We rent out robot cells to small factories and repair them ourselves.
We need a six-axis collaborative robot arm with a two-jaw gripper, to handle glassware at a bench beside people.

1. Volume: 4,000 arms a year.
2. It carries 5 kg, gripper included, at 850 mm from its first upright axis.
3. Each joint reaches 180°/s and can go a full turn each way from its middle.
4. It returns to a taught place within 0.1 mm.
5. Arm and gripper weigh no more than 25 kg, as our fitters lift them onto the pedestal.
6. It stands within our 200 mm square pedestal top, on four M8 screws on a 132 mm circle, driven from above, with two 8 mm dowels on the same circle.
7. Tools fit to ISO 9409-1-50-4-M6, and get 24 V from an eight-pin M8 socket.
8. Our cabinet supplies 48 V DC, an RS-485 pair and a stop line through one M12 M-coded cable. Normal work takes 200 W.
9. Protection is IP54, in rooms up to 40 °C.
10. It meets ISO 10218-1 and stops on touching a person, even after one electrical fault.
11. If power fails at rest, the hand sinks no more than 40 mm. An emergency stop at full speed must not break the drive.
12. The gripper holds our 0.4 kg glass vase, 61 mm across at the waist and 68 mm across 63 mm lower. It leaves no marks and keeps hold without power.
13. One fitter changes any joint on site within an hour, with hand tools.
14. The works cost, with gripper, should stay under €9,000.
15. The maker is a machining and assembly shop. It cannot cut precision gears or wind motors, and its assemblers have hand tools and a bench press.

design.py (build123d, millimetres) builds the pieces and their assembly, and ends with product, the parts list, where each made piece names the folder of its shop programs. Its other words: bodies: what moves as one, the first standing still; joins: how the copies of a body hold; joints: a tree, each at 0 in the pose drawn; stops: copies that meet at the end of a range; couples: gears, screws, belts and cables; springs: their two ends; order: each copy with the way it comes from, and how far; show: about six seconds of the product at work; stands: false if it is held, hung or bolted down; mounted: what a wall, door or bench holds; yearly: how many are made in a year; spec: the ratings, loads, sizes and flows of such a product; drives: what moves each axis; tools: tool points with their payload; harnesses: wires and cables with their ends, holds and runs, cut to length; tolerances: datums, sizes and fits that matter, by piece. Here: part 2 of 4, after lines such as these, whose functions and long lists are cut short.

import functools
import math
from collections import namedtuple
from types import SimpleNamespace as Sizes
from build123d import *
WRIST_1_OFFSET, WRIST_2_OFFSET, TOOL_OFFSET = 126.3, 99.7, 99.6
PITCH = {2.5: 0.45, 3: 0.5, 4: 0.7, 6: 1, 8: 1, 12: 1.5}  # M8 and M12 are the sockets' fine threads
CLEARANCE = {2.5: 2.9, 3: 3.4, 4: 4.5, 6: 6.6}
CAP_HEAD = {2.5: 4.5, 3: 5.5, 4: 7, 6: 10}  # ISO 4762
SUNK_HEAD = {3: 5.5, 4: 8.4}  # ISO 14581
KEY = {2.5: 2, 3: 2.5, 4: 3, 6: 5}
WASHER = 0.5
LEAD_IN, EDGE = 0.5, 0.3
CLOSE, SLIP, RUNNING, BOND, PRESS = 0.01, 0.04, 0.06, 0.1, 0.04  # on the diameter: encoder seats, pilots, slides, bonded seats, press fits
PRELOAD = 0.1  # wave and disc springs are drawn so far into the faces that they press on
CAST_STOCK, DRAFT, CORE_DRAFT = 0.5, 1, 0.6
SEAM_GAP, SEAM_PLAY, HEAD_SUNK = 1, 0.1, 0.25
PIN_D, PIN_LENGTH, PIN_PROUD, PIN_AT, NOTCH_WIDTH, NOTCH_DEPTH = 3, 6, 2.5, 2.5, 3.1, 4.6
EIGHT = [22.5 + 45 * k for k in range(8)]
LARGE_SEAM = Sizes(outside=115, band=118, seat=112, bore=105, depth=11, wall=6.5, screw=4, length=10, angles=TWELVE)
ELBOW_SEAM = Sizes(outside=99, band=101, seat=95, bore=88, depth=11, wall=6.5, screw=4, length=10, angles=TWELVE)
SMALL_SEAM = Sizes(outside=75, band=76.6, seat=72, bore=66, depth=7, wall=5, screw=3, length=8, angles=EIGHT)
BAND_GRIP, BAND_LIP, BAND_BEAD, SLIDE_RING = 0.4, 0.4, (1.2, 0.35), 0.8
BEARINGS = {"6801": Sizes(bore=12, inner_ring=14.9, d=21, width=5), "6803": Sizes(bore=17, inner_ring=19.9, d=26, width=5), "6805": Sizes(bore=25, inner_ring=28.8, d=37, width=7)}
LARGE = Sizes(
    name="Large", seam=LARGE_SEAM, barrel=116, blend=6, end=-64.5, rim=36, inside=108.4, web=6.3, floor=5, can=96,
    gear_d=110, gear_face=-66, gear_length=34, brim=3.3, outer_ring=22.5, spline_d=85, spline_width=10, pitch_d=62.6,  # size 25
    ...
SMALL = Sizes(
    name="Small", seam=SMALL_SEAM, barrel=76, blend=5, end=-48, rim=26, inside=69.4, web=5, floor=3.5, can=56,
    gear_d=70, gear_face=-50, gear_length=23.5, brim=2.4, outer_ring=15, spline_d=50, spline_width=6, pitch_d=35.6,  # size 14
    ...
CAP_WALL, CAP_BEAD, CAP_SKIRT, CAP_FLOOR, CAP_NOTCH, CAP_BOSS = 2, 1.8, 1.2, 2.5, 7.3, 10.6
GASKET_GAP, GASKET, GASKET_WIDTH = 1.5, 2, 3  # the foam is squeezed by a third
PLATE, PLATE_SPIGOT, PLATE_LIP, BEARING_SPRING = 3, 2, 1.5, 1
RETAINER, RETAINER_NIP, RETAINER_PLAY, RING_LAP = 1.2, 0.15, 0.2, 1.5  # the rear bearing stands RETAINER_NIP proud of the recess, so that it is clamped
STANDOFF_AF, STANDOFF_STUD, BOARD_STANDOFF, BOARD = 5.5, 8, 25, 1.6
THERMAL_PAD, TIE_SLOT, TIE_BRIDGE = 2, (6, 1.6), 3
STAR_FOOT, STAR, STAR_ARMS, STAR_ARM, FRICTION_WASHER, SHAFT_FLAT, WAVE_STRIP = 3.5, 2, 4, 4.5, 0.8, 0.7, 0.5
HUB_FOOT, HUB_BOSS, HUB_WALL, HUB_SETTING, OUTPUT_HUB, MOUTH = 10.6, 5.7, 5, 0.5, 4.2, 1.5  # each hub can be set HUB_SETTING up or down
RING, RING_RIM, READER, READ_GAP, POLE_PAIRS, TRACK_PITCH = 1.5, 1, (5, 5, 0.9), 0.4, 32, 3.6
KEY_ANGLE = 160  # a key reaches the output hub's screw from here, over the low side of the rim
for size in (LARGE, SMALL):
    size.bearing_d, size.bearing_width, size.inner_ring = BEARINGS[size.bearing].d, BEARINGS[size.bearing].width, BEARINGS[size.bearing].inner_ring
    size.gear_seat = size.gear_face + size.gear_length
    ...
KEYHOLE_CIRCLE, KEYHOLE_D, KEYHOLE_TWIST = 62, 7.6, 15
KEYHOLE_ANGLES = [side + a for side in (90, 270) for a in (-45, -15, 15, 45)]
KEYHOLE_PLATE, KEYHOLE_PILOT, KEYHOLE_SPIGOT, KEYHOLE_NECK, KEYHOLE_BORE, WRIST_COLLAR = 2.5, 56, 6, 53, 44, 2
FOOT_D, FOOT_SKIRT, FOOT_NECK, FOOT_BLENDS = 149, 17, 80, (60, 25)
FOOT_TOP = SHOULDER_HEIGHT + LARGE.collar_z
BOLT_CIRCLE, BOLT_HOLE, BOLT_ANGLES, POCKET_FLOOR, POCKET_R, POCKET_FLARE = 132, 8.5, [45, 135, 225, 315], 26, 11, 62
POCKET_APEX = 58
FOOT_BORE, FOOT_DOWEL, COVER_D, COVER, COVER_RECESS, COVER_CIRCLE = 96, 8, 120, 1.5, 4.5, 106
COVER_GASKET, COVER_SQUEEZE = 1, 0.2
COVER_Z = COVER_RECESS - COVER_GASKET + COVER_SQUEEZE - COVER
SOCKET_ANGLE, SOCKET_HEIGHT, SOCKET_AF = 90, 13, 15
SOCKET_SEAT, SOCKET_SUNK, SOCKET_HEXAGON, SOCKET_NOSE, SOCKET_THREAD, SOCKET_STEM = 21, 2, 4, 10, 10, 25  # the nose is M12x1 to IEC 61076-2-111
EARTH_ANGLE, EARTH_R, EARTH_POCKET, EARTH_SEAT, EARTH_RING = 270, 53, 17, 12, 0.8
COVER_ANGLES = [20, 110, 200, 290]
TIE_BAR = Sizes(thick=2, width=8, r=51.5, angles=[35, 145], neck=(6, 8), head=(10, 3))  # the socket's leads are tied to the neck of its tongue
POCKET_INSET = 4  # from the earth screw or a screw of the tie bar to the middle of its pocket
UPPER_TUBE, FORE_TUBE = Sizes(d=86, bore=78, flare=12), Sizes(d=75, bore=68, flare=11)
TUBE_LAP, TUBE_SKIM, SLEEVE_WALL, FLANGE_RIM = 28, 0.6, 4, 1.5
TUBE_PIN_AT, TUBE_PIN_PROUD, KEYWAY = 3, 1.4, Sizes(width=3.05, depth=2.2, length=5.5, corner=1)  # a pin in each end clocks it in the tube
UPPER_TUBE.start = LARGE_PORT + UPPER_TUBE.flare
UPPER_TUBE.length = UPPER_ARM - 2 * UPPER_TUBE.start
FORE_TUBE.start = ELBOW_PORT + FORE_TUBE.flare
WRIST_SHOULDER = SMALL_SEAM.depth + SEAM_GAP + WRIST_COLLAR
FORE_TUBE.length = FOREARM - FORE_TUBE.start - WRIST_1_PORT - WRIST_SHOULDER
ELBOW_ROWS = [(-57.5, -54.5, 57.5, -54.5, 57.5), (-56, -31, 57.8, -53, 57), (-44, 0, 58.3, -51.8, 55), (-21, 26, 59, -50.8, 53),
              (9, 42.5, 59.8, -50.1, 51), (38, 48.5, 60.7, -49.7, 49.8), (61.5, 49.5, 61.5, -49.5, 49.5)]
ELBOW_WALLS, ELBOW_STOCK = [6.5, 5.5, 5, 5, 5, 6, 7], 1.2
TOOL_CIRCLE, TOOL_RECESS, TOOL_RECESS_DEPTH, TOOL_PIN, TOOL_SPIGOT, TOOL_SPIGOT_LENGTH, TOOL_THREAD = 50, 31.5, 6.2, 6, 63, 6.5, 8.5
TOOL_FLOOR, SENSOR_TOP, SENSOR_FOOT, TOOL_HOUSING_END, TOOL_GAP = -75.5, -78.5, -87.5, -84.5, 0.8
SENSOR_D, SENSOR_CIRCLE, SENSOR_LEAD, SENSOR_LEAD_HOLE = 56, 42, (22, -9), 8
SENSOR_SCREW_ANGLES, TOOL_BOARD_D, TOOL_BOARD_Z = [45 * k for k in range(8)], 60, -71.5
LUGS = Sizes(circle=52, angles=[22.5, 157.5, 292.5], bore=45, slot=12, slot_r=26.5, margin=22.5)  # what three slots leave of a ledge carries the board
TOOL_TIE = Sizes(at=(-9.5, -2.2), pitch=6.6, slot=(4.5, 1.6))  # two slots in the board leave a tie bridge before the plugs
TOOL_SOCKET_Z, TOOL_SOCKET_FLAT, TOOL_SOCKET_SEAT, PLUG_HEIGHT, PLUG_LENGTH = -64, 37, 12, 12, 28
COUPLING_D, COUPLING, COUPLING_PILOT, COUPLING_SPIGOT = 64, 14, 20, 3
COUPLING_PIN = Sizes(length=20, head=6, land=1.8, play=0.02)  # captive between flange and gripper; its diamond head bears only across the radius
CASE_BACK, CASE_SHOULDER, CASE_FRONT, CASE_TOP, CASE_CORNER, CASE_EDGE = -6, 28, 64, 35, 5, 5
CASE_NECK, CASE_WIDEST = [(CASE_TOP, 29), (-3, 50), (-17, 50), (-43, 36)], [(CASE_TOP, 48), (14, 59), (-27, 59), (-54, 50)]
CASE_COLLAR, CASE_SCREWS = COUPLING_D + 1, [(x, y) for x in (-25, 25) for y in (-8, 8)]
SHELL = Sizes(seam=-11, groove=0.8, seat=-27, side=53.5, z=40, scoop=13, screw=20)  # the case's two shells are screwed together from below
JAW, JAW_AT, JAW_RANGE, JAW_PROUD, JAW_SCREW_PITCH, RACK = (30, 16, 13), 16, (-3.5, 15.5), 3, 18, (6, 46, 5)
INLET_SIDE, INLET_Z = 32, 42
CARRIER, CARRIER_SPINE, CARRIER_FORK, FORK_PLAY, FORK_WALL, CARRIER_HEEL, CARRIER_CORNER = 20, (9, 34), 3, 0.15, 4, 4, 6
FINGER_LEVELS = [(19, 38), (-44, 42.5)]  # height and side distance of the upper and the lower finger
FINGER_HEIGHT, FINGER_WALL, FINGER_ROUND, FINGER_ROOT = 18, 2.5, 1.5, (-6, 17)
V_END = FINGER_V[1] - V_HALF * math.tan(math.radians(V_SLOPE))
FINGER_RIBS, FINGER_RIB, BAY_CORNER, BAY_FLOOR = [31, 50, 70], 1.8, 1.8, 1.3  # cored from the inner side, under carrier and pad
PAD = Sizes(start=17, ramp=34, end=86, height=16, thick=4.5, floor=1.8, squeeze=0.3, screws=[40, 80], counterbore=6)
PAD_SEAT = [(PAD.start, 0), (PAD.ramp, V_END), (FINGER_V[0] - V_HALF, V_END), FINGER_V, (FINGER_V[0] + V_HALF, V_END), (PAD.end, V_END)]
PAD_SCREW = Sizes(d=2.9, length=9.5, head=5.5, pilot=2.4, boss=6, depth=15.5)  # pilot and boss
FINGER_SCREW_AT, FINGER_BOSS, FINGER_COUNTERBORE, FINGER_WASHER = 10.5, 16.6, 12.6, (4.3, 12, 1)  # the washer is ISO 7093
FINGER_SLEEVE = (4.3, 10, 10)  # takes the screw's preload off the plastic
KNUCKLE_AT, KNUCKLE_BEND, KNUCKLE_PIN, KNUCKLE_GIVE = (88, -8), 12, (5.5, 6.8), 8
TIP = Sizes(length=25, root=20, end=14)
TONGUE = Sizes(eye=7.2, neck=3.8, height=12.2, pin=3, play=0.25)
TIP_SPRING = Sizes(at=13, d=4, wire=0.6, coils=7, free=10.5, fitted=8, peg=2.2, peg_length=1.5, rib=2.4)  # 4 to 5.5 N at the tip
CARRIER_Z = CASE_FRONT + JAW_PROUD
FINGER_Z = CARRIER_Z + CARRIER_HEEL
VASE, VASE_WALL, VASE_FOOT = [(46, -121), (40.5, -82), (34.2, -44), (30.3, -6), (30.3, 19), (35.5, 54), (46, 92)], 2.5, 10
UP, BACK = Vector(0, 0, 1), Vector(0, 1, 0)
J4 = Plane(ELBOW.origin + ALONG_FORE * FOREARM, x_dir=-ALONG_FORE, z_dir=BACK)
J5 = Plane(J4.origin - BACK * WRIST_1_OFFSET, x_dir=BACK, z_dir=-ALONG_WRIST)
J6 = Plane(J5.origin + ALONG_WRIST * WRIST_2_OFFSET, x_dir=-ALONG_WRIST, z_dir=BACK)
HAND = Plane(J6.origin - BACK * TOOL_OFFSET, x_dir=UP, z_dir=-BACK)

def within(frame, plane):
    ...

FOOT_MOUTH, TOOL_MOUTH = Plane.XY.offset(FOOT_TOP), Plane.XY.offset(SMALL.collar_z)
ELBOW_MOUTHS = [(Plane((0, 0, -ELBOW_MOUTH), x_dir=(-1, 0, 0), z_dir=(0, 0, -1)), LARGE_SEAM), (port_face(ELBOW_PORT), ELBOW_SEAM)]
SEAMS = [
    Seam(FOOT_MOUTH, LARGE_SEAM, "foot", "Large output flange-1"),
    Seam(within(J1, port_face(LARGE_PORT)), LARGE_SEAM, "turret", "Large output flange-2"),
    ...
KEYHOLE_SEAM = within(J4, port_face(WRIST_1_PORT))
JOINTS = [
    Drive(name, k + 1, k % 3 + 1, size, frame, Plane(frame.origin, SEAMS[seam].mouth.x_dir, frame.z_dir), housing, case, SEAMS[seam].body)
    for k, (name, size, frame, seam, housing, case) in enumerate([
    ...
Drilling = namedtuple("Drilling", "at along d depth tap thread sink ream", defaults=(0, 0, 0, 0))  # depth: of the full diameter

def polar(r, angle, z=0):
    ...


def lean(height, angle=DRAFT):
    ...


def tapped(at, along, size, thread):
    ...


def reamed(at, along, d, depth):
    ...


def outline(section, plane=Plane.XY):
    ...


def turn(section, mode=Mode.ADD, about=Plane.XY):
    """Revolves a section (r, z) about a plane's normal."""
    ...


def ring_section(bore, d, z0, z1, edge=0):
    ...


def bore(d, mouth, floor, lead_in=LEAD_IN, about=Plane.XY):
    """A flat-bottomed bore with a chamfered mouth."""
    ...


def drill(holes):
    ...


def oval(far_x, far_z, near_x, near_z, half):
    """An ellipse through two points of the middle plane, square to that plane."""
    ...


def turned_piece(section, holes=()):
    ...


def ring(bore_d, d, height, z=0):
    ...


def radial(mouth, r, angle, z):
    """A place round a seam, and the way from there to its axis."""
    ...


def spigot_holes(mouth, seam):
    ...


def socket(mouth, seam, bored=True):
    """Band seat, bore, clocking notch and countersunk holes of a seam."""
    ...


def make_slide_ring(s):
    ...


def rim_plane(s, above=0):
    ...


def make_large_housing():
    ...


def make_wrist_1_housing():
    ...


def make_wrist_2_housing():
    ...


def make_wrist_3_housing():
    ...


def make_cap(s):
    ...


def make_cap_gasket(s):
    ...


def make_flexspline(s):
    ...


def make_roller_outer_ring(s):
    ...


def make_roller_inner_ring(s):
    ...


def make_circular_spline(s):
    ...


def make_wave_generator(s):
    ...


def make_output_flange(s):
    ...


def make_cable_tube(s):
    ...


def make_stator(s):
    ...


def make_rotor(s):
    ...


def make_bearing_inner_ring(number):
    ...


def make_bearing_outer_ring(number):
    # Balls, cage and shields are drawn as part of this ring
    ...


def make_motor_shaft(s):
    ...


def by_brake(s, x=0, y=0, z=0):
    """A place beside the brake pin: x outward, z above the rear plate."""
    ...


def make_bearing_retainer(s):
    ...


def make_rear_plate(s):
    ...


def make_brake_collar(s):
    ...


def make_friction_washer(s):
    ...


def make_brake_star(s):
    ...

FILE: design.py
def make_circlip(s):
    with BuildPart() as clip:
        with BuildSketch():
            Circle(s.shaft / 2 + 2.5)
            Circle(s.circlip_groove / 2, mode=Mode.SUBTRACT)
            with Locations((s.shaft / 2, 0)):
                Rectangle(8, 2, mode=Mode.SUBTRACT)
        extrude(amount=s.circlip)
    return clip.part


def make_disc_spring(s):
    (d, bore_d, thickness), low, high = s.disc, -PRELOAD, s.disc_fitted + PRELOAD
    return turned_piece([(bore_d / 2, high - thickness), (d / 2, low), (d / 2, low + thickness), (bore_d / 2, high)])


def make_wave_spring(bore_d, d, fitted):
    """Three waves."""
    swing = (fitted - WAVE_STRIP) / 2 + PRELOAD
    edges = [Edge.make_spline([polar(r, a, fitted / 2 + side * WAVE_STRIP / 2 + swing * math.sin(math.radians(3 * a))) for a in range(0, 360, 10)], periodic=True, parameters=list(range(37)))
             for r, side in ((bore_d / 2, -1), (d / 2, -1), (d / 2, 1), (bore_d / 2, 1))]
    with BuildPart() as spring:
        add(Solid(Shell([Face.make_surface_from_curves(a, b) for a, b in zip(edges, edges[1:] + edges)])))
    return spring.part


# ---- Encoders and drive board
# The motor's ring faces the board from below, the output's from above. With the board in place, each hub is slid up to a feeler
# on its reader and locked by its set screw. With both hubs off, brake, output flange and gear come away without breaking a bond.

def motor_hub_section(s):
    """The tube bearing's turning outer ring is set in retaining compound: a press fit that held in warm aluminium would close its play."""
    r, foot, seat, ring_r, bearing = s.shaft_end / 2, s.deck + HUB_FOOT, s.motor_ring_z, (s.encoder_ring[1] + SLIP) / 2, (BEARINGS[s.tube_bearing].d + SLIP / 2) / 2
    return [(r, foot, EDGE), (r + HUB_WALL, foot, EDGE), (r + HUB_WALL, seat - 2), (s.hub_r, seat - 2, EDGE), (s.hub_r, seat + RING_RIM), (ring_r, seat + RING_RIM, EDGE),
            (ring_r, seat), (bearing, seat, EDGE), (bearing, s.tube_bearing_z), (r, s.tube_bearing_z)]


def hub_screw_hole(s):
    return tapped((s.shaft_end / 2 + HUB_WALL, 0, s.deck + HUB_FOOT + HUB_BOSS / 2), (-1, 0, 0), 3, HUB_WALL + 1.5)


def make_motor_hub(s):
    return turned_piece(motor_hub_section(s), [hub_screw_hole(s)])


def output_hub_section(s):
    """Its rounded mouth covers the end of the cable tube."""
    r, mouth, seat, ring_r = s.tube / 2, s.tube_bore / 2, s.output_ring_z, (s.encoder_ring[1] + SLIP) / 2
    lip, top = seat + OUTPUT_HUB, seat + OUTPUT_HUB + MOUTH
    return [(r, seat, EDGE), (ring_r, seat), (ring_r, seat - RING_RIM, EDGE), (s.hub_r, seat - RING_RIM), (s.hub_r, top, LEAD_IN), (mouth, top, 0.2 - MOUTH), (mouth, lip), (r, lip)]


def output_hub_screw_hole(s):
    return tapped((s.hub_r, 0, s.output_ring_z + 2.3), (-1, 0, 0), 3, s.hub_r - s.tube / 2 + 1.5)


def make_output_hub(s):
    return turned_piece(output_hub_section(s), [output_hub_screw_hole(s)])


def master_track(s):
    """The diameter that the reader's pole width asks for; the nonius track lies TRACK_PITCH inside it."""
    return 2 * POLE_PAIRS * s.pole / math.pi


def reader_places(s):
    """The output's reader on top of the board, and the motor's under it, each midway between its two tracks."""
    r = (master_track(s) - TRACK_PITCH) / 2
    return [Pos(-r, 0) * level(s.board_top, True), Pos(0, r) * level(s.board_z)]


def notch_floor(s):
    return (s.plate_d - s.notch_d) / 2 + 1.5


def make_drive_board(s):
    with BuildPart() as board:
        with BuildSketch():
            Circle(s.plate_d / 2)
            Circle(s.tube / 2 + 0.6, mode=Mode.SUBTRACT)
            with Locations([polar(notch_floor(s) + s.notch_d / 2, a) for a in (0, s.lead_angle)]):
                Circle(s.notch_d / 2, mode=Mode.SUBTRACT)
            with Locations((notch_floor(s) - TIE_BRIDGE - TIE_SLOT[1] / 2, 0)):
                SlotOverall(*TIE_SLOT, rotation=90, mode=Mode.SUBTRACT)
            with PolarLocations(s.pin_r + 14, 1, s.brake_angle):
                SlotCenterToCenter(20, 7, mode=Mode.SUBTRACT)
            with Locations([polar(s.post_r, a) for a in s.posts]):
                Circle(1.6, mode=Mode.SUBTRACT)
        extrude(amount=BOARD)
    return board.part


# ---- Foot

def foot_section():
    seam, neck, shoulder = LARGE_SEAM, LARGE_SEAM.outside / 2, FOOT_TOP - LARGE_SEAM.depth
    return [(COVER_D / 2, 0, LEAD_IN), (FOOT_D / 2, 0, LEAD_IN), (FOOT_D / 2, FOOT_SKIRT, -FOOT_BLENDS[0]), (neck, FOOT_NECK, -FOOT_BLENDS[1]), (neck, shoulder),
            (seam.seat / 2, shoulder), (seam.seat / 2, FOOT_TOP), (seam.bore / 2, FOOT_TOP, LEAD_IN), (seam.bore / 2, shoulder - 1), (FOOT_BORE / 2, shoulder - 1, LEAD_IN),
            (FOOT_BORE / 2, COVER_RECESS, LEAD_IN), (COVER_D / 2, COVER_RECESS)]


def foot_holes():
    return [*(Drilling(polar(BOLT_CIRCLE / 2, a), UP, BOLT_HOLE, POCKET_FLOOR + 0.5) for a in BOLT_ANGLES),
            *(reamed(polar(BOLT_CIRCLE / 2, a), UP, FOOT_DOWEL, 8.5) for a in (0, 180)),
            *(tapped(polar(COVER_CIRCLE / 2, a, COVER_RECESS), UP, 3, 7.5) for a in COVER_ANGLES),
            *(tapped(polar(TIE_BAR.r, a, EARTH_SEAT), UP, 3, 7.5) for a in TIE_BAR.angles),
            tapped(polar(EARTH_R, EARTH_ANGLE, EARTH_SEAT), UP, 4, 9)]


def inner_pockets():
    return [polar(EARTH_R - POCKET_INSET, EARTH_ANGLE), *(polar(TIE_BAR.r - POCKET_INSET, a) for a in TIE_BAR.angles)]


BASE_SOCKET = Plane(polar(FOOT_D / 2 - SOCKET_SUNK, SOCKET_ANGLE, SOCKET_HEIGHT), x_dir=UP, z_dir=polar(1, SOCKET_ANGLE))


def base_socket_hole():
    return tapped(BASE_SOCKET.origin, -BASE_SOCKET.z_dir, 12, SOCKET_THREAD + 3)._replace(depth=SOCKET_STEM + 1)


def pocket_outline():
    """A flared bolt pocket on +x."""
    flare = math.radians(POCKET_FLARE)
    apex = POCKET_APEX + POCKET_R - POCKET_R / math.sin(flare)
    return [(apex, 0, -POCKET_R), (apex + 20, -20 * math.tan(flare)), (apex + 20, 20 * math.tan(flare))]


def make_foot():
    with BuildPart() as foot:
        turn(foot_section())
        for angle in BOLT_ANGLES:
            extrude(outline(pocket_outline(), Plane((0, 0, POCKET_FLOOR), x_dir=polar(1, angle))), FOOT_TOP, dir=UP, mode=Mode.SUBTRACT)
        with BuildSketch():
            with Locations(inner_pockets()):
                Circle(EARTH_POCKET / 2)
        extrude(amount=EARTH_SEAT, mode=Mode.SUBTRACT)
        bore(SOCKET_SEAT, SOCKET_SUNK + 1, 0, 0, BASE_SOCKET)
        drill([*foot_holes(), base_socket_hole()])
        socket(FOOT_MOUTH, LARGE_SEAM, bored=False)
    return foot.part


TIE_BAR_SCREW = polar(TIE_BAR.r, TIE_BAR.angles[0])


def tie_bar_outline():
    """A bar across the bore, with a T-shaped tongue toward the axis."""
    half, (neck, neck_length), (head, head_length) = TIE_BAR.width / 2, TIE_BAR.neck, TIE_BAR.head
    end, back, front = TIE_BAR_SCREW.X + half, TIE_BAR_SCREW.Y + half, TIE_BAR_SCREW.Y - half
    side = [(head / 2, front - neck_length - head_length, -1), (head / 2, front - neck_length, -0.8), (neck / 2, front - neck_length, -0.8), (neck / 2, front, -1),
            (end, front, -3.5), (end, back, -3.5)]
    return side + [(-x, y, c) for x, y, c in reversed(side)]


def make_tie_bar():
    with BuildPart() as bar:
        extrude(outline(tie_bar_outline()), TIE_BAR.thick, dir=UP)
        with Locations([polar(TIE_BAR.r, a) for a in TIE_BAR.angles]):
            Hole(CLEARANCE[3] / 2)
    return bar.part


def cover_outline():
    with BuildSketch() as sketch:
        Circle(COVER_D / 2 - 0.5)
        with Locations([polar(COVER_CIRCLE / 2, a) for a in COVER_ANGLES]):
            Circle(CLEARANCE[3] / 2, mode=Mode.SUBTRACT)
    return sketch.sketch


def make_foot_cover():
    with BuildPart() as cover:
        extrude(cover_outline(), COVER)
    return cover.part


def make_foot_gasket():
    with BuildPart() as gasket:
        extrude(cover_outline(), COVER_GASKET)
        Hole(FOOT_BORE / 2 + 1)
    return gasket.part


def make_base_socket():
    """Hexagon and coupling thread stand clear of the foot, for a spanner and for the cable's nut."""
    top = SOCKET_HEXAGON + SOCKET_NOSE
    with BuildPart() as body:
        turn([(0, -SOCKET_STEM), (5, -SOCKET_STEM, LEAD_IN), (5, -SOCKET_THREAD), (6, -SOCKET_THREAD, LEAD_IN), (6, top, LEAD_IN), (4.9, top), (4.9, top - 9), (0, top - 9)])
        with BuildSketch():
            RegularPolygon(SOCKET_AF / 2, 6, major_radius=False)
        extrude(amount=SOCKET_HEXAGON)
        with BuildSketch(Plane.XY.offset(top - 9)):
            with PolarLocations(3, 6):
                Circle(0.5)
        extrude(amount=7)
    return body.part


# ---- Tubes and elbow

def tube_section(tube):
    r, inside, seat, lap = tube.d / 2, tube.bore / 2, (tube.bore + TUBE_SKIM) / 2, TUBE_LAP + 1
    return [(seat, 0, LEAD_IN), (r, 0), (r, tube.length), (seat, tube.length, LEAD_IN), (seat, tube.length - lap), (inside, tube.length - lap - 1), (inside, lap + 1), (seat, lap)]


def keyway_floor(tube):
    return (tube.bore + TUBE_SKIM) / 2 + KEYWAY.depth


def keyed_tube(tube):
    """Its two keyways lie in line, which sets the axes at its ends parallel."""
    with BuildPart() as piece:
        turn(tube_section(tube))
        with BuildSketch(Plane.XY, Plane.XY.offset(tube.length - KEYWAY.length)):
            with Locations((keyway_floor(tube) - KEYWAY.depth, 0)):
                RectangleRounded(2 * KEYWAY.depth, KEYWAY.width, KEYWAY.corner)
        extrude(amount=KEYWAY.length, mode=Mode.SUBTRACT)
    return piece.part


def make_upper_tube():
    return keyed_tube(UPPER_TUBE)


def make_forearm_tube():
    return keyed_tube(FORE_TUBE)


def tube_pin_hole(tube, shoulder):
    return reamed((keyway_floor(tube) - KEYWAY.depth, 0, shoulder + TUBE_PIN_AT), (-1, 0, 0), PIN_D - PRESS / 2, PIN_LENGTH - TUBE_PIN_PROUD)


def tube_end_holes(tube, seam):
    return [*spigot_holes(Plane.XY, seam), tube_pin_hole(tube, tube.flare)]


def tube_end_section(tube, seam):
    spigot, sleeve, inside, top = (seam.bore - SEAM_PLAY) / 2, (tube.bore + TUBE_SKIM - BOND) / 2, tube.bore / 2 - SLEEVE_WALL, tube.flare + TUBE_LAP
    return [(seam.bore / 2 - seam.wall, -seam.depth, LEAD_IN), (spigot, -seam.depth, LEAD_IN), (spigot, 0), (seam.seat / 2, 0), (seam.seat / 2, SEAM_GAP),
            (seam.outside / 2, SEAM_GAP), (seam.outside / 2, SEAM_GAP + FLANGE_RIM, -1), (tube.d / 2 + 1, tube.flare - 1.8, -4), (tube.d / 2, tube.flare), (sleeve, tube.flare),
            (sleeve, top, 1), (inside, top, LEAD_IN), (inside, 5), (seam.bore / 2 - seam.wall, -2)]


def make_upper_tube_end():
    return turned_piece(tube_end_section(UPPER_TUBE, LARGE_SEAM), tube_end_holes(UPPER_TUBE, LARGE_SEAM))


def make_forearm_elbow_end():
    return turned_piece(tube_end_section(FORE_TUBE, ELBOW_SEAM), tube_end_holes(FORE_TUBE, ELBOW_SEAM))


def wrist_end_section():
    seam, tube, pilot = SMALL_SEAM, FORE_TUBE, (KEYHOLE_PILOT - SEAM_PLAY) / 2
    collar, sleeve, inside = seam.depth + SEAM_GAP, (tube.bore + TUBE_SKIM - BOND) / 2, tube.bore / 2 - SLEEVE_WALL
    top = collar + WRIST_COLLAR + TUBE_LAP
    return [(KEYHOLE_BORE / 2, -KEYHOLE_SPIGOT, LEAD_IN), (pilot, -KEYHOLE_SPIGOT, LEAD_IN), (pilot, 0), (seam.seat / 2, 0), (seam.seat / 2, collar), (tube.d / 2, collar),
            (tube.d / 2, collar + WRIST_COLLAR), (sleeve, collar + WRIST_COLLAR), (sleeve, top, 1), (inside, top, LEAD_IN), (inside, collar + 8), (KEYHOLE_BORE / 2, collar + 3)]


def alignment_seat():
    return Drilling(*radial(Plane.XY, KEYHOLE_PILOT / 2, 0, -KEYHOLE_SPIGOT / 2), 3.1, (KEYHOLE_PILOT - KEYHOLE_BORE) / 2 + 0.5)


def make_forearm_wrist_end():
    with BuildPart() as end:
        turn(wrist_end_section())
        turn(ring_section(KEYHOLE_NECK, SMALL_SEAM.outside, KEYHOLE_PLATE, SMALL_SEAM.depth - 0.5), Mode.SUBTRACT)  # room for heads and spanner
        with BuildSketch(Plane.XY.offset(-KEYHOLE_SPIGOT)):
            for angle in KEYHOLE_ANGLES:
                with BuildLine(mode=Mode.PRIVATE) as way:
                    CenterArc((0, 0), KEYHOLE_CIRCLE / 2, angle, KEYHOLE_TWIST)
                SlotArc(way.edge(), CLEARANCE[3])
                with Locations(polar(KEYHOLE_CIRCLE / 2, angle + KEYHOLE_TWIST)):
                    Circle(KEYHOLE_D / 2)
        extrude(amount=KEYHOLE_SPIGOT + KEYHOLE_PLATE, mode=Mode.SUBTRACT)
        drill([alignment_seat(), tube_pin_hole(FORE_TUBE, WRIST_SHOULDER)])
    return end.part


def elbow_outside():
    with BuildPart() as bend:
        loft([oval(*row) for row in ELBOW_ROWS])
        for mouth, seam in ELBOW_MOUTHS:
            turn(ring_section(0, seam.seat + 2 * ELBOW_STOCK, -seam.depth, ELBOW_STOCK), about=mouth)
    return bend.part


def elbow_core():
    sections = []
    for (fx, fz, nx, nz, half), wall in zip(ELBOW_ROWS, ELBOW_WALLS):
        step = Vector(nx - fx, nz - fz).normalized() * wall
        sections.append(oval(fx + step.X, fz + step.Y, nx - step.X, nz - step.Y, half - wall))
    with BuildPart() as core:
        loft(sections)
        for mouth, seam in ELBOW_MOUTHS:
            turn(ring_section(0, seam.bore - 2 * ELBOW_STOCK, -seam.depth - 0.5, ELBOW_STOCK), about=mouth)
    return core.part


def make_elbow_adapter():
    with BuildPart() as adapter:
        add(elbow_outside())
        add(elbow_core(), mode=Mode.SUBTRACT)
        for mouth, seam in ELBOW_MOUTHS:
            socket(mouth, seam)
    return adapter.part


# ---- Tool end

def tool_housing_section():
    seam, top, end = SMALL_SEAM, SMALL.collar_z, TOOL_HOUSING_END
    return [(0, SENSOR_TOP), (SENSOR_D / 2, SENSOR_TOP), (SENSOR_D / 2, end, EDGE), (seam.outside / 2, end, EDGE), (seam.outside / 2, SMALL.flange_end),
            (seam.seat / 2, SMALL.flange_end), (seam.seat / 2, top), (seam.bore / 2, top, LEAD_IN), (seam.bore / 2, TOOL_BOARD_Z),
            (LUGS.bore / 2, TOOL_BOARD_Z), (LUGS.bore / 2, TOOL_FLOOR), (0, TOOL_FLOOR)]


def ledge_slots():
    """Start and sweep of each, in degrees."""
    return [(a + LUGS.margin, (b - a) % 360 - 2 * LUGS.margin) for a, b in zip(LUGS.angles, LUGS.angles[1:] + LUGS.angles)]


def tool_floor_holes():
    through = TOOL_FLOOR - SENSOR_TOP + 0.5
    return [*(Drilling(polar(SENSOR_CIRCLE / 2, a, TOOL_FLOOR), -UP, CLEARANCE[3], through) for a in SENSOR_SCREW_ANGLES),
            *(tapped(polar(LUGS.circle / 2, a, TOOL_BOARD_Z), -UP, 3, TOOL_BOARD_Z - SENSOR_TOP + 1) for a in LUGS.angles),
            Drilling(Vector(*SENSOR_LEAD, TOOL_FLOOR), -UP, SENSOR_LEAD_HOLE, through)]


TOOL_SOCKET = Plane((TOOL_SOCKET_FLAT, 0, TOOL_SOCKET_Z), x_dir=(0, 0, -1), z_dir=(1, 0, 0))


def tool_socket_hole():
    return tapped(TOOL_SOCKET.origin, -TOOL_SOCKET.z_dir, 8, 6.5)


def make_tool_housing():
    with BuildPart() as cup:
        turn(tool_housing_section())
        with BuildSketch(Plane.XY.offset(TOOL_FLOOR)):
            for start, sweep_angle in ledge_slots():
                with BuildLine(mode=Mode.PRIVATE) as way:
                    CenterArc((0, 0), LUGS.slot_r, start, sweep_angle)
                SlotArc(way.edge(), LUGS.slot)
        extrude(amount=TOOL_BOARD_Z - TOOL_FLOOR, mode=Mode.SUBTRACT)
        bore(TOOL_SOCKET_SEAT, 2, 0, 0, TOOL_SOCKET)
        drill([*tool_floor_holes(), tool_socket_hole()])
        socket(TOOL_MOUTH, SMALL_SEAM, bored=False)
    return cup.part


def tool_flange_section():
    face, rim, top = -TOOL_OFFSET, SMALL_SEAM.outside / 2, TOOL_HOUSING_END - TOOL_GAP
    return [(0, face + TOOL_RECESS_DEPTH), (TOOL_RECESS / 2, face + TOOL_RECESS_DEPTH), (TOOL_RECESS / 2, face, LEAD_IN), (TOOL_SPIGOT / 2, face, LEAD_IN),
            (TOOL_SPIGOT / 2, face + TOOL_SPIGOT_LENGTH), (rim, face + TOOL_SPIGOT_LENGTH, 2), (rim, top, EDGE), (SENSOR_D / 2, top, EDGE), (SENSOR_D / 2, SENSOR_FOOT), (0, SENSOR_FOOT)]


def tool_face_holes():
    """All blind, so that none passes the O-ring by."""
    return [*(tapped(polar(TOOL_CIRCLE / 2, a, -TOOL_OFFSET), UP, 6, TOOL_THREAD)._replace(depth=TOOL_THREAD + 1.5 * PITCH[6]) for a in BOLT_ANGLES),
            reamed((TOOL_CIRCLE / 2, 0, -TOOL_OFFSET), UP, TOOL_PIN, TOOL_RECESS_DEPTH)]


def tool_back_holes():
    return [tapped(polar(SENSOR_CIRCLE / 2, a, SENSOR_FOOT), -UP, 3, 6) for a in EIGHT]


def make_tool_flange():
    return turned_piece(tool_flange_section(), tool_face_holes() + tool_back_holes())


def make_force_sensor():
    r = (SENSOR_D - SLIP) / 2
    with BuildPart() as sensor:
        turn([(0, SENSOR_FOOT), (r, SENSOR_FOOT, LEAD_IN), (r, SENSOR_TOP, LEAD_IN), (0, SENSOR_TOP)])
        with Locations([polar(SENSOR_CIRCLE / 2, a, SENSOR_TOP) for a in EIGHT]):
            CounterBoreHole(CLEARANCE[3] / 2, 3.2, SENSOR_TOP - SENSOR_FOOT - 3)
        drill([Drilling(polar(SENSOR_CIRCLE / 2, a, SENSOR_TOP), -UP, 3, 6) for a in SENSOR_SCREW_ANGLES])
    return sensor.part


def make_tool_board():
    with BuildPart() as board:
        with BuildSketch():
            Circle(TOOL_BOARD_D / 2)
            SlotCenterPoint(Vector(SENSOR_LEAD) * 1.3, SENSOR_LEAD, SENSOR_LEAD_HOLE, mode=Mode.SUBTRACT)
            with Locations([polar(LUGS.circle / 2, a) for a in LUGS.angles]):
                Circle(1.6, mode=Mode.SUBTRACT)
            with Locations(TOOL_TIE.at), GridLocations(0, TOOL_TIE.pitch, 1, 2):
                SlotOverall(*TOOL_TIE.slot, mode=Mode.SUBTRACT)
        extrude(amount=BOARD)
    return board.part


def make_tool_socket():
    with BuildPart() as body:
        turn([(0, -5), (4, -5), (4, 8, EDGE), (0, 8)])
        with BuildSketch():
            RegularPolygon(5, 6, major_radius=False)
        extrude(amount=2)
    return body.part


def make_gripper_plug():
    with BuildPart() as plug:
        turn([(0, 8), (4, 8), (4, 2.5), (5.2, 2.5), (5.2, 17, -2), (0, 17)])
        turn([(0, 0), (3.9, 0), (3.9, 18), (2.8, PLUG_LENGTH), (0, PLUG_LENGTH)], about=Plane((0, 0, PLUG_HEIGHT), z_dir=(1, 0, 0)))
    return plug.part

# ---- Gripper

def coupling_section():
    spigot, pilot = (TOOL_RECESS - SLIP) / 2, (COUPLING_PILOT - SLIP) / 2
    return [(0, -COUPLING_SPIGOT), (spigot, -COUPLING_SPIGOT, LEAD_IN), (spigot, 0), (COUPLING_D / 2, 0, LEAD_IN), (COUPLING_D / 2, COUPLING, LEAD_IN),
            (pilot, COUPLING), (pilot, COUPLING + 2, LEAD_IN), (0, COUPLING + 2)]


def coupling_holes():
    return [*(Drilling(polar(TOOL_CIRCLE / 2, a, COUPLING), -UP, CLEARANCE[6], COUPLING + 0.5) for a in BOLT_ANGLES),
            *(tapped((x, y, COUPLING), -UP, 4, 9.5) for x, y in CASE_SCREWS), reamed((TOOL_CIRCLE / 2, 0, COUPLING), -UP, TOOL_PIN - PRESS / 2, COUPLING + 0.5)]


def make_gripper_coupling():
    with BuildPart() as coupling:
        turn(coupling_section())
        with Locations([polar(TOOL_CIRCLE / 2, a, COUPLING) for a in BOLT_ANGLES]):
            Hole((CAP_HEAD[6] + 1) / 2, COUPLING - 5)
        drill(coupling_holes())
    return coupling.part


def make_coupling_pin():
    with BuildPart() as pin:
        add(make_dowel(TOOL_PIN, COUPLING_PIN.length))
        add(ring(TOOL_PIN - COUPLING_PIN.play, 2 * TOOL_PIN, COUPLING_PIN.head), mode=Mode.SUBTRACT)
        for side in (1, -1):
            land, r = side * COUPLING_PIN.land / 2, TOOL_PIN / 2
            relief = [(land, -r), (side * 0.8 * r, 0), (land, r), (side * TOOL_PIN, r), (side * TOOL_PIN, -r)]
            extrude(outline(relief), COUPLING_PIN.head, dir=UP, mode=Mode.SUBTRACT)
    return pin.part


def jaw_slide(length, play):
    """The T section of a jaw, or of its guide."""
    half, foot = JAW[0] / 2 + play, CARRIER_Z - JAW[2] - play
    side = [(half + 3, foot), (half + 3, foot + 5 + 2 * play), (half, foot + 5 + 2 * play), (half, CARRIER_Z)]
    with BuildPart() as slide:
        extrude(outline(side + [(-x, z) for x, z in reversed(side)], Plane.XZ), length / 2, both=True)
    return slide.part


GRIPPER_INLET = Plane((CASE_TOP, INLET_SIDE, INLET_Z), z_dir=(1, 0, 0))
SHELL_SEATS = [Plane((SHELL.seat, side * SHELL.side, SHELL.z), z_dir=(-1, 0, 0)) for side in (1, -1)]


def case_section(z, side, inset):
    half = [(x - math.copysign(inset, x) * (k in (0, 3)), y - inset * (0.5 if k in (0, 3) else 1)) for k, (x, y) in enumerate(side)]
    return outline([(x, y, -CASE_CORNER) for x, y in half] + [(x, -y, -CASE_CORNER) for x, y in reversed(half)], Plane.XY.offset(z))


def case_block(inset=0):
    """Eight facets, which draw in toward the wrist."""
    with BuildPart() as block:
        loft([case_section(CASE_BACK + inset, CASE_NECK, inset), case_section(CASE_SHOULDER, CASE_WIDEST, inset),
              case_section(CASE_FRONT - CASE_EDGE, CASE_WIDEST, inset), case_section(CASE_FRONT - inset, CASE_WIDEST, CASE_EDGE)], ruled=True)
    return block.part


def make_gripper_case():
    # The bought unit's shell without its motor, brake and pinion
    with BuildPart() as case:
        add(case_block())
        with BuildSketch(Plane.YZ.offset(SHELL.seam)):
            Rectangle(4 * CASE_FRONT, 4 * CASE_FRONT)
        extrude(amount=SHELL.groove / 2, both=True, mode=Mode.SUBTRACT)
        add(case_block(SHELL.groove))
        for seat in SHELL_SEATS:
            turn([(0, 0), (SHELL.scoop / 2, 0, -2), (SHELL.scoop / 2, CASE_TOP), (0, CASE_TOP)], Mode.SUBTRACT, seat)
        drill([tapped(seat.origin, -seat.z_dir, 3, SHELL.screw + 1) for seat in SHELL_SEATS])
        bore(CASE_COLLAR, CASE_BACK, COUPLING)
        bore(COUPLING_PILOT, COUPLING, COUPLING + 3)
        guide = jaw_slide(JAW[1] + JAW_RANGE[1] - JAW_RANGE[0], 0.04)
        add([Pos(0, side * (JAW_AT + sum(JAW_RANGE) / 2)) * guide for side in (1, -1)], mode=Mode.SUBTRACT)
        with Locations((0, 0, CARRIER_Z - JAW[2] - RACK[2] / 2)):
            Box(2 * RACK[0] + 2, 2 * (JAW_AT + JAW_RANGE[1]) + JAW[1], RACK[2] + 1, mode=Mode.SUBTRACT)
        with Locations([(x, y, CASE_FRONT) for x, y in CASE_SCREWS]):
            CounterBoreHole(CLEARANCE[4] / 2, 4, CASE_FRONT - COUPLING - 32)
    return case.part


def make_gripper_jaw():
    with BuildPart() as jaw:
        add(jaw_slide(JAW[1], 0))
        with Locations((0.3, JAW[1] / 2 - 1, CARRIER_Z - JAW[2] - RACK[2])):
            Box(RACK[0], JAW[1] - 2, RACK[2], align=(Align.MIN, Align.MAX, Align.MIN))
            Box(*RACK[:2], RACK[2] - 0.6, align=(Align.MIN, Align.MAX, Align.MIN))
        drill([Drilling(Vector(side * JAW_SCREW_PITCH / 2, 0, CARRIER_Z), -UP, 4, 10) for side in (1, -1)])
    return jaw.part


def carrier_outline():
    """A spine with an arm for each finger."""
    (inner, outer), half, round_off = CARRIER_SPINE, FINGER_HEIGHT / 2 + FORK_PLAY + FORK_WALL, -CARRIER_CORNER
    (upper, upper_end), (lower, lower_end) = ((level, seat + CARRIER_FORK) for level, seat in FINGER_LEVELS)
    return [(upper + half, inner, round_off), (upper + half, upper_end), (upper - half, upper_end), (upper - half, outer, round_off),
            (lower + half, outer, round_off), (lower + half, lower_end), (lower - half, lower_end), (lower - half, inner, round_off)]


def carrier_holes():
    """Each seat is tapped twice, so that the carrier serves on both sides; the finger takes the front hole."""
    ahead = CARRIER_HEEL + FINGER_SCREW_AT - CARRIER / 2
    return [*(Drilling(Vector(side * JAW_SCREW_PITCH / 2, JAW_AT, CARRIER / 2), -UP, CLEARANCE[4], CARRIER + 0.5) for side in (1, -1)),
            *(tapped((level, seat, z), -BACK, 4, 13) for level, seat in FINGER_LEVELS for z in (ahead, -ahead))]


def make_finger_carrier():
    with BuildPart() as carrier:
        extrude(outline(carrier_outline()), CARRIER / 2, both=True)
        with Locations(FINGER_LEVELS):  # the forks
            Box(FINGER_HEIGHT + 2 * FORK_PLAY, CARRIER_FORK, CARRIER, align=(Align.CENTER, Align.MIN, Align.CENTER), mode=Mode.SUBTRACT)
        drill(carrier_holes())
    return carrier.part


def across_finger(x, y=0):
    return Plane((x, y, 0), x_dir=(1, 0, 0), z_dir=BACK)


def along_tip(x, y):
    return Plane((x, y, 0), x_dir=BACK, z_dir=(1, 0, 0))


SCREW_SEAT = across_finger(FINGER_SCREW_AT, FINGER_SLEEVE[2])
PAD_BOSSES = [across_finger(x, V_END) for x in PAD.screws]
KNUCKLE = Plane(KNUCKLE_AT, x_dir=polar(1, -KNUCKLE_BEND), z_dir=UP)
SPRING_SEAT = along_tip(0, TIP_SPRING.at)


def finger_side():
    """Root, back and end face; the inner side is cut from it."""
    (root, back), corner = FINGER_ROOT, KNUCKLE.from_local_coords((0, TIP.root))
    return outline([(root, KNUCKLE_AT[1]), KNUCKLE_AT, (corner.X, corner.Y), (root, back, -2 * FINGER_ROUND)])


def spring_peg(seat, way):
    r = TIP_SPRING.peg / 2
    return [(0, seat - way), (r, seat - way), (r, seat + way * TIP_SPRING.peg_length, EDGE), (0, seat + way * TIP_SPRING.peg_length)]


def finger_blank():
    """With the tongue that the tip turns on, and the peg for its spring."""
    with BuildPart() as finger:
        extrude(finger_side(), FINGER_HEIGHT / 2, taper=DRAFT / 2)
        fillet(finger.faces().sort_by(Axis.Z)[-1].edges().sort_by(Axis.X)[:-1], FINGER_ROUND)
        with BuildSketch(KNUCKLE) as tongue:
            with Locations(KNUCKLE_PIN):
                Circle(TONGUE.eye / 2)
                Rectangle(KNUCKLE_PIN[0] + 1, TONGUE.neck, align=(Align.MAX, Align.CENTER))
            fillet(tongue.vertices().group_by(Axis.X)[1], FINGER_ROUND)
        extrude(amount=TONGUE.height / 2, taper=DRAFT / 2)
        fillet(finger.edges(Select.NEW).filter_by(lambda edge: edge.center().Z > 1), 1)
        mirror(about=Plane.XY)
        with Locations(KNUCKLE.from_local_coords(KNUCKLE_PIN)):
            Hole((TONGUE.pin + TONGUE.play) / 2)
        turn(spring_peg(0, 1), about=within(KNUCKLE, SPRING_SEAT))
    return finger.part


def screw_pin(length):
    """What the mould's outer slide forms: the counterbored screw hole."""
    hole, counterbore, sleeve = (FINGER_SLEEVE[1] + BOND) / 2, FINGER_COUNTERBORE / 2, FINGER_SLEEVE[2]
    with BuildPart() as pin:
        turn([(0, -sleeve), (hole, -sleeve), (hole + lean(sleeve, DRAFT / 2), 0), (counterbore, 0, -EDGE), (counterbore + lean(length), length), (0, length)], about=SCREW_SEAT)
    return pin.part


def finger_core(length):
    """What its inner slide forms: the seats of carrier and pad, and five bays with the bosses of the pad's screws."""
    (root, back), mouth, corner = FINGER_ROOT, V_END - 1, KNUCKLE.from_local_coords((0, TIP.root))
    floor = Plane((root, back - FINGER_WALL), z_dir=UP.cross(corner - Vector(FINGER_ROOT)))
    with BuildPart() as core:
        with BuildSketch(across_finger(0, mouth)) as bays:
            with Locations((root + FINGER_WALL, 0)):
                Rectangle(PAD.end + 1 - root - FINGER_WALL, FINGER_HEIGHT - 2 * FINGER_WALL, align=(Align.MIN, Align.CENTER))
            with Locations([(x, 0) for x in FINGER_RIBS]):
                Rectangle(FINGER_RIB, FINGER_HEIGHT, mode=Mode.SUBTRACT)
            with Locations((FINGER_SCREW_AT, 0)):
                Circle(FINGER_BOSS / 2, mode=Mode.SUBTRACT)
            fillet([v for v in bays.vertices() if abs(v.Y) > 1], BAY_CORNER)
        extrude(amount=back - mouth, taper=CORE_DRAFT)
        for boss in PAD_BOSSES:
            pilot, r = PAD_SCREW.pilot / 2, PAD_SCREW.boss / 2
            turn([(pilot, -1), (r, -1), (r + lean(back - mouth, CORE_DRAFT), back - V_END), (0, back - V_END), (0, PAD_SCREW.depth), (pilot - lean(PAD_SCREW.depth, CORE_DRAFT), PAD_SCREW.depth)], Mode.SUBTRACT, boss)
        split(bisect_by=floor, keep=Keep.BOTTOM)
        fillet(core.faces().filter_by(floor).edges(), BAY_FLOOR)
        extrude(outline([(root, -length), (PAD.end + 1.2, -length), (PAD.end + 1, V_END), *PAD_SEAT[-2::-1], (root, 0)]), FINGER_HEIGHT / 2, both=True)
    return core.part


def make_finger():
    with BuildPart() as finger:
        add(finger_blank())
        add([screw_pin(10), finger_core(10)], mode=Mode.SUBTRACT)
    return finger.part


def tip_section(x, wall=0):
    width = TIP.root - (TIP.root - TIP.end) * x / TIP.length
    with BuildSketch(along_tip(x, lean(x) + width / 2)) as sketch:
        RectangleRounded(width - 2 * wall, FINGER_HEIGHT - 2 * lean(x) - 2 * wall, FINGER_ROUND)
    return sketch.sketch


def tip_outside():
    with BuildPart() as tip:
        loft([tip_section(0), tip_section(TIP.length)])
        fillet(tip.faces().sort_by(Axis.X)[-1].edges(), BAY_FLOOR)
    return tip.part


def tip_room():
    """Its hollow, with the spring's rib, and the knuckle's gap: the inner wall stops the tip at rest, the outer wall when it has given way."""
    pin, seat = Vector(KNUCKLE_PIN), TIP_SPRING.fitted
    stop = [list(pin + (Vector(0, y) - pin).rotate(Axis.Z, -KNUCKLE_GIVE))[:2] for y in (TIP.root - FINGER_WALL - 1, TIP.root)]
    with BuildPart() as room:
        loft([tip_section(0, FINGER_WALL), tip_section(TIP.length - FINGER_WALL, FINGER_WALL)])
        fillet(room.faces().sort_by(Axis.X)[-1].edges(), BAY_FLOOR)
        with BuildSketch(along_tip(seat, TIP_SPRING.at - TIP_SPRING.d / 2)):
            Rectangle(TIP.root / 2, TIP_SPRING.rib, align=(Align.MIN, Align.CENTER))
        extrude(amount=TIP.length - seat, taper=-CORE_DRAFT, mode=Mode.SUBTRACT)
        turn(spring_peg(seat, -1), Mode.SUBTRACT, SPRING_SEAT)
        extrude(outline([(0, FINGER_WALL), *stop, (0, TIP.root + 1)]), FINGER_HEIGHT / 2, both=True)
    return room.part


def tip_pin_hole(length):
    return Pos(*KNUCKLE_PIN) * ring(0, TONGUE.pin - PRESS, 2 * length, -length)


def make_fingertip():
    with BuildPart() as tip:
        add(tip_outside())
        add([tip_room(), tip_pin_hole(FINGER_HEIGHT)], mode=Mode.SUBTRACT)
    return tip.part


def make_tip_spring():
    return ring(TIP_SPRING.d - 2 * TIP_SPRING.wire, TIP_SPRING.d, TIP_SPRING.fitted)


def make_finger_pad():
    (start, _), *face = [(x, y - PAD.thick) for x, y in PAD_SEAT]
    with BuildPart() as pad:
        extrude(outline([(start, -PAD.floor), *face[:-1], (*face[-1], -1), *PAD_SEAT[::-1]]), PAD.height / 2, both=True)
        for boss in PAD_BOSSES:
            bore(PAD.counterbore, -PAD.thick, -PAD.floor, 0, boss)
            bore(PAD_SCREW.d + 0.1, -PAD.floor, 0, 0, boss)
    return pad.part


def make_vase():
    inside = [(r - VASE_WALL, max(z, VASE[0][1] + VASE_FOOT)) for r, z in VASE]
    with BuildPart() as vase:
        with BuildSketch(Plane.XZ):
            with BuildLine():
                Spline(VASE)
                Line(VASE[-1], inside[-1])
                Spline(inside)
                Polyline(inside[0], (0, inside[0][1]), (0, VASE[0][1]), VASE[0])
            make_face()
        revolve()
    return vase.part


# ---- Standard parts

def screw(d, length, head, key):
    """head: its section from the shank outward and up."""
    top = head[-1][1]
    with BuildPart() as piece:
        turn([(0, -length), (d / 2, -length, 0.12 * d), *head, (0, top)])
        with BuildSketch(Plane.XY.offset(top)):
            RegularPolygon(key / 2, 6, major_radius=False)
        extrude(amount=-0.45 * d, mode=Mode.SUBTRACT)
    return piece.part


@functools.cache
def make_cap_screw(d, length):
    return screw(d, length, [(d / 2, 0), (CAP_HEAD[d] / 2, 0), (CAP_HEAD[d] / 2, d, 0.1 * d)], KEY[d])


def make_sunk_screw(d, length):
    return screw(d, length, [(d / 2, (d - SUNK_HEAD[d]) / 2), (SUNK_HEAD[d] / 2, 0)], KEY[d] - 0.5)


@functools.cache
def make_button_screw(length):
    return screw(3, length, [(1.5, 0), (2.85, 0), (2.85, 0.25), (2.2, 1.1), (1.3, 1.65)], 2)


def make_set_screw(length):
    return screw(3, length, [(1.5, 0)], 1.5)


def make_pad_screw():
    r, head, length = PAD_SCREW.d / 2, PAD_SCREW.head / 2, PAD_SCREW.length
    with BuildPart() as piece:
        turn([(0, -length), (0.3, -length), (r, 2.3 - length), (r, 0), (head, 0), (head, 1.4), (1.8, 2.4), (0, 2.4)])
        with BuildSketch(Plane.XY.offset(2.4)):
            Rectangle(3, 0.7)
            Rectangle(0.7, 3)
        extrude(amount=-1.3, mode=Mode.SUBTRACT)
    return piece.part


def make_hexagon_screw(length):
    with BuildPart() as piece:
        turn([(0, -length), (1.5, -length, 0.36), (1.5, 0), (0, 0)])
        with BuildSketch():
            RegularPolygon(5.5 / 2, 6, major_radius=False)
        extrude(amount=2)
    return piece.part


def standoff_thread(length):
    return min(length - 0.8, 8)


def make_standoff(length):
    with BuildPart() as post:
        with BuildSketch():
            RegularPolygon(STANDOFF_AF / 2, 6, major_radius=False, rotation=30)
        extrude(amount=length)
        turn([(0, -STANDOFF_STUD), (1.5, -STANDOFF_STUD, EDGE), (1.5, 0), (0, 0)])
        bore(3, length, length - standoff_thread(length), 0)
    return post.part


def make_dowel(d, length):
    return turned_piece([(0, 0), (d / 2, 0, 0.1 * d), (d / 2, length, 0.1 * d), (0, length)])


def make_o_ring(d, cord):
    with BuildPart() as piece:
        Torus((d + cord) / 2, cord / 2)
    return piece.part


def make_lip_seal(shaft, d, width):
    r, outer = shaft / 2, d / 2
    return turned_piece([(r + 0.6, 0), (outer, 0, EDGE), (outer, width, EDGE), (outer - 1, width), (outer - 1, 1), (r + 1.2, 1), (r + 0.6, width - 0.6), (r - 0.1, width - 1)])


def make_block(length, width, height):
    with BuildPart() as piece:
        Box(length, width, height, align=(Align.CENTER, Align.CENTER, Align.MAX))
    return piece.part


# ---- Places

def joints_of(s):
    return [j for j in JOINTS if j.size is s]


def housed(s, piece, *places):
    """A copy at each place in the three joints of a size."""
    return [j.frame.location * place * piece for j in joints_of(s) for place in places or [Location()]]


def driven(s, piece, *places):
    """The same, clocked with the output flanges."""
    return [j.output.location * place * piece for j in joints_of(s) for place in places or [Location()]]


def level(z, flipped=False):
    return Pos(0, 0, z) * Rot(180 * flipped, 0, 0)


def circle_of(d, angles, z, flipped=False):
    return [Rot(0, 0, a) * Pos(d / 2, 0) * level(z, flipped) for a in angles]


def outward(mouth, r, angle, z):
    return mouth.location * Rot(0, 0, angle) * Pos(r, 0, z) * Rot(0, 90, 0)


def seam_screws(d):
    return [outward(m.mouth, m.size.seat / 2 - HEAD_SUNK, a, -m.size.depth / 2) for m in SEAMS if m.size.screw == d for a in m.size.angles]


def at_brakes(z, *places):
    """Places round the brake pins of all six joints, z above the rear plate."""
    return [j.frame.location * Pos(by_brake(j.size, z=z)) * Rot(0, 0, j.size.brake_angle) * place for j in JOINTS for place in places or [Location()]]


def cap_posts(length):
    return [(j, a) for j in JOINTS for a, standoff in j.size.posts.items() if standoff == length]


def on_post(j, angle, z):
    return j.frame.location * Rot(0, 0, angle) * Pos(j.size.post_r, 0, z)


def copies(piece, places):
    return [place * piece for place in places]


CAP_SEATS = [on_post(j, a, j.size.board_top + length + CAP_FLOOR) for j in JOINTS for a, length in j.size.posts.items()]
CARRIERS = [HAND.location * level(CARRIER_Z + CARRIER / 2, flipped) for flipped in (False, True)]
FINGERS = [HAND.location * Plane((x, side * y, FINGER_Z), x_dir=UP, z_dir=(-side, 0, 0)).location for side in (1, -1) for x, y in FINGER_LEVELS]
FINGER_SEATS = [place * SCREW_SEAT.location for place in FINGERS]
KNUCKLES = [Plane(place * KNUCKLE.location) for place in FINGERS]
PAD_SCREWS = [place * boss.location * level(PAD.squeeze - PAD.floor, True) for place in FINGERS for boss in PAD_BOSSES]
TUBE_ENDS = {"Upper tube end-1": (SEAMS[2].mouth, UPPER_TUBE, UPPER_TUBE.flare), "Upper tube end-2": (SEAMS[3].mouth, UPPER_TUBE, UPPER_TUBE.flare),
             "Forearm elbow end-1": (SEAMS[5].mouth, FORE_TUBE, FORE_TUBE.flare), "Forearm wrist end-1": (KEYHOLE_SEAM, FORE_TUBE, WRIST_SHOULDER)}
TUBE_PINS = [mouth.location * Pos(tube_pin_hole(tube, shoulder).at) * Rot(0, 90, 0) * level(TUBE_PIN_PROUD - PIN_LENGTH) for mouth, tube, shoulder in TUBE_ENDS.values()]
JAW_SCREWS = [(x * JAW_SCREW_PITCH / 2, side * JAW_AT) for side in (1, -1) for x in (1, -1)]

if __name__ == "__main__":
    assembly = Compound(children=[
        Location() * make_foot(),  # Foot-1
        level(COVER_Z) * make_foot_cover(),  # Foot cover-1
        level(COVER_Z + COVER - COVER_SQUEEZE / 2) * make_foot_gasket(),  # Foot gasket-1
        *copies(make_button_screw(8), circle_of(COVER_CIRCLE, COVER_ANGLES, COVER_Z, True)),  # Cover screw
        BASE_SOCKET.location * make_base_socket(),  # Base socket-1
        *copies(make_cap_screw(4, 8), circle_of(2 * EARTH_R, [EARTH_ANGLE], EARTH_SEAT - WASHER - EARTH_RING, True)),  # Earth screw
        *copies(ring(4.3, 8, WASHER), circle_of(2 * EARTH_R, [EARTH_ANGLE], EARTH_SEAT, True)),  # Earth washer
        level(EARTH_SEAT - TIE_BAR.thick) * make_tie_bar(),  # Tie bar-1
        *copies(make_button_screw(8), circle_of(2 * TIE_BAR.r, TIE_BAR.angles, EARTH_SEAT - TIE_BAR.thick, True)),  # Tie bar screw
        *housed(LARGE, make_large_housing()),  # Large housing
        J4.location * make_wrist_1_housing(),  # Wrist 1 housing-1
        J5.location * make_wrist_2_housing(),  # Wrist 2 housing-1
        J6.location * make_wrist_3_housing(),  # Wrist 3 housing-1
        *housed(LARGE, make_cap(LARGE)),  # Large cap
        *housed(LARGE, make_cap_gasket(LARGE), rim_plane(LARGE, GASKET_GAP / 2).location),  # Large cap gasket
        *housed(LARGE, make_flexspline(LARGE)),  # Large flexspline
        *housed(LARGE, make_roller_outer_ring(LARGE)),  # Large roller outer ring
        *driven(LARGE, make_roller_inner_ring(LARGE)),  # Large roller inner ring
        *driven(LARGE, make_circular_spline(LARGE)),  # Large circular spline
        *housed(LARGE, make_wave_generator(LARGE)),  # Large wave generator
        *housed(LARGE, make_cap_screw(LARGE.gear_screw, LARGE.gear_screw_length), *circle_of(LARGE.gear_circle, LARGE.gear_angles, LARGE.gear_seat - LARGE.outer_ring, True)),  # Large gear screw
        *housed(LARGE, make_o_ring(*LARGE.brim_ring), level(LARGE.gear_seat - 0.39 * LARGE.brim_ring[1])),  # Large brim O-ring
        *driven(LARGE, make_o_ring(*LARGE.spline_ring), level(LARGE.gear_face + 0.39 * LARGE.spline_ring[1])),  # Large spline O-ring
        *driven(LARGE, make_output_flange(LARGE)),  # Large output flange
        *driven(LARGE, make_cap_screw(LARGE.gear_screw, LARGE.flange_screw_length), *circle_of(LARGE.flange_circle, LARGE.flange_angles, LARGE.gear_face - LARGE.flange_floor, True)),  # Large flange screw
        *driven(LARGE, make_slide_ring(LARGE), level(LARGE.end - SLIDE_RING)),  # Large slide ring
        *driven(LARGE, make_cable_tube(LARGE)),  # Large cable tube
        *driven(LARGE, make_lip_seal(LARGE.shaft_tip, LARGE.end_seal_d, LARGE.seal_width), level(LARGE.gear_face - LARGE.seal_width)),  # Large output seal
        *housed(LARGE, make_lip_seal(LARGE.shaft_end, LARGE.seal_d, LARGE.seal_width), level(LARGE.seal_seat + LARGE.seal_width, True)),  # Large motor seal
        *housed(LARGE, make_stator(LARGE)),  # Large stator
        *housed(LARGE, make_rotor(LARGE)),  # Large rotor
        *housed(LARGE, make_motor_shaft(LARGE)),  # Large motor shaft
        *housed(LARGE, make_bearing_inner_ring(LARGE.bearing), level(LARGE.front_bearing), level(LARGE.rear_bearing)),  # Large bearing inner ring
        *housed(LARGE, make_bearing_outer_ring(LARGE.bearing), level(LARGE.front_bearing), level(LARGE.rear_bearing)),  # Large bearing outer ring
        *housed(LARGE, make_wave_spring(LARGE.bearing_d - 4, LARGE.bearing_d - 0.4, BEARING_SPRING), level(LARGE.spring_seat)),  # Large bearing wave spring
        *housed(LARGE, make_rear_plate(LARGE)),  # Large rear plate
        *housed(LARGE, make_bearing_retainer(LARGE), level(LARGE.deck - RETAINER)),  # Large bearing retainer
        *housed(LARGE, make_brake_collar(LARGE)),  # Large brake collar
        *housed(LARGE, make_friction_washer(LARGE), level(LARGE.star_z, True), level(LARGE.star_z + STAR)),  # Large friction washer
        *housed(LARGE, make_brake_star(LARGE), level(LARGE.star_z) * Rot(0, 0, LARGE.brake_angle + 180 / STAR_ARMS)),  # Large brake star
        *housed(LARGE, make_disc_spring(LARGE), *map(level, LARGE.disc_levels)),  # Large brake disc spring
        *housed(LARGE, make_circlip(LARGE), level(LARGE.circlip_z)),  # Large circlip
        *housed(LARGE, make_motor_hub(LARGE)),  # Large motor encoder hub
        *housed(LARGE, make_bearing_outer_ring(LARGE.tube_bearing), level(LARGE.tube_bearing_z)),  # Large tube bearing outer ring
        *driven(LARGE, make_bearing_inner_ring(LARGE.tube_bearing), level(LARGE.tube_bearing_z)),  # Large tube bearing inner ring
        *housed(LARGE, ring(*LARGE.encoder_ring, RING), level(LARGE.motor_ring_z)),  # Large motor encoder ring
        *housed(LARGE, make_output_hub(LARGE), Rot(0, 0, KEY_ANGLE)),  # Large output encoder hub
        *driven(LARGE, ring(*LARGE.encoder_ring, RING), level(LARGE.output_ring_z, True)),  # Large output encoder ring
        *housed(LARGE, make_block(*READER), *reader_places(LARGE)),  # Large encoder reader
        *housed(LARGE, make_block(*LARGE.heat_wall, THERMAL_PAD), *circle_of(2 * LARGE.heat_r, [LARGE.heat_angle], LARGE.board_z)),  # Large thermal pad
        *housed(LARGE, make_drive_board(LARGE), level(LARGE.board_z)),  # Large drive board
        *housed(SMALL, make_cap(SMALL)),  # Small cap
        *housed(SMALL, make_cap_gasket(SMALL), rim_plane(SMALL, GASKET_GAP / 2).location),  # Small cap gasket
        *housed(SMALL, make_flexspline(SMALL)),  # Small flexspline
        *housed(SMALL, make_roller_outer_ring(SMALL)),  # Small roller outer ring
        *driven(SMALL, make_roller_inner_ring(SMALL)),  # Small roller inner ring
        *driven(SMALL, make_circular_spline(SMALL)),  # Small circular spline
        *housed(SMALL, make_wave_generator(SMALL)),  # Small wave generator
        *housed(SMALL, make_cap_screw(SMALL.gear_screw, SMALL.gear_screw_length), *circle_of(SMALL.gear_circle, SMALL.gear_angles, SMALL.gear_seat - SMALL.outer_ring, True)),  # Small gear screw
        *housed(SMALL, make_o_ring(*SMALL.brim_ring), level(SMALL.gear_seat - 0.39 * SMALL.brim_ring[1])),  # Small brim O-ring
        *driven(SMALL, make_o_ring(*SMALL.spline_ring), level(SMALL.gear_face + 0.39 * SMALL.spline_ring[1])),  # Small spline O-ring
        *driven(SMALL, make_output_flange(SMALL)),  # Small output flange
        *driven(SMALL, make_cap_screw(SMALL.gear_screw, SMALL.flange_screw_length), *circle_of(SMALL.flange_circle, SMALL.flange_angles, SMALL.gear_face - SMALL.flange_floor, True)),  # Small flange screw
        *driven(SMALL, make_slide_ring(SMALL), level(SMALL.end - SLIDE_RING)),  # Small slide ring
        *driven(SMALL, make_cable_tube(SMALL)),  # Small cable tube
        *driven(SMALL, make_lip_seal(SMALL.shaft_tip, SMALL.end_seal_d, SMALL.seal_width), level(SMALL.gear_face - SMALL.seal_width)),  # Small output seal
        *housed(SMALL, make_lip_seal(SMALL.shaft_end, SMALL.seal_d, SMALL.seal_width), level(SMALL.seal_seat + SMALL.seal_width, True)),  # Small motor seal
        *housed(SMALL, make_stator(SMALL)),  # Small stator
        *housed(SMALL, make_rotor(SMALL)),  # Small rotor
        *housed(SMALL, make_motor_shaft(SMALL)),  # Small motor shaft
        *housed(SMALL, make_bearing_inner_ring(SMALL.bearing), level(SMALL.front_bearing), level(SMALL.rear_bearing)),  # Small bearing inner ring
        *housed(SMALL, make_bearing_outer_ring(SMALL.bearing), level(SMALL.front_bearing), level(SMALL.rear_bearing)),  # Small bearing outer ring
        *housed(SMALL, make_wave_spring(SMALL.bearing_d - 4, SMALL.bearing_d - 0.4, BEARING_SPRING), level(SMALL.spring_seat)),  # Small bearing wave spring
        *housed(SMALL, make_rear_plate(SMALL)),  # Small rear plate
        *housed(SMALL, make_bearing_retainer(SMALL), level(SMALL.deck - RETAINER)),  # Small bearing retainer
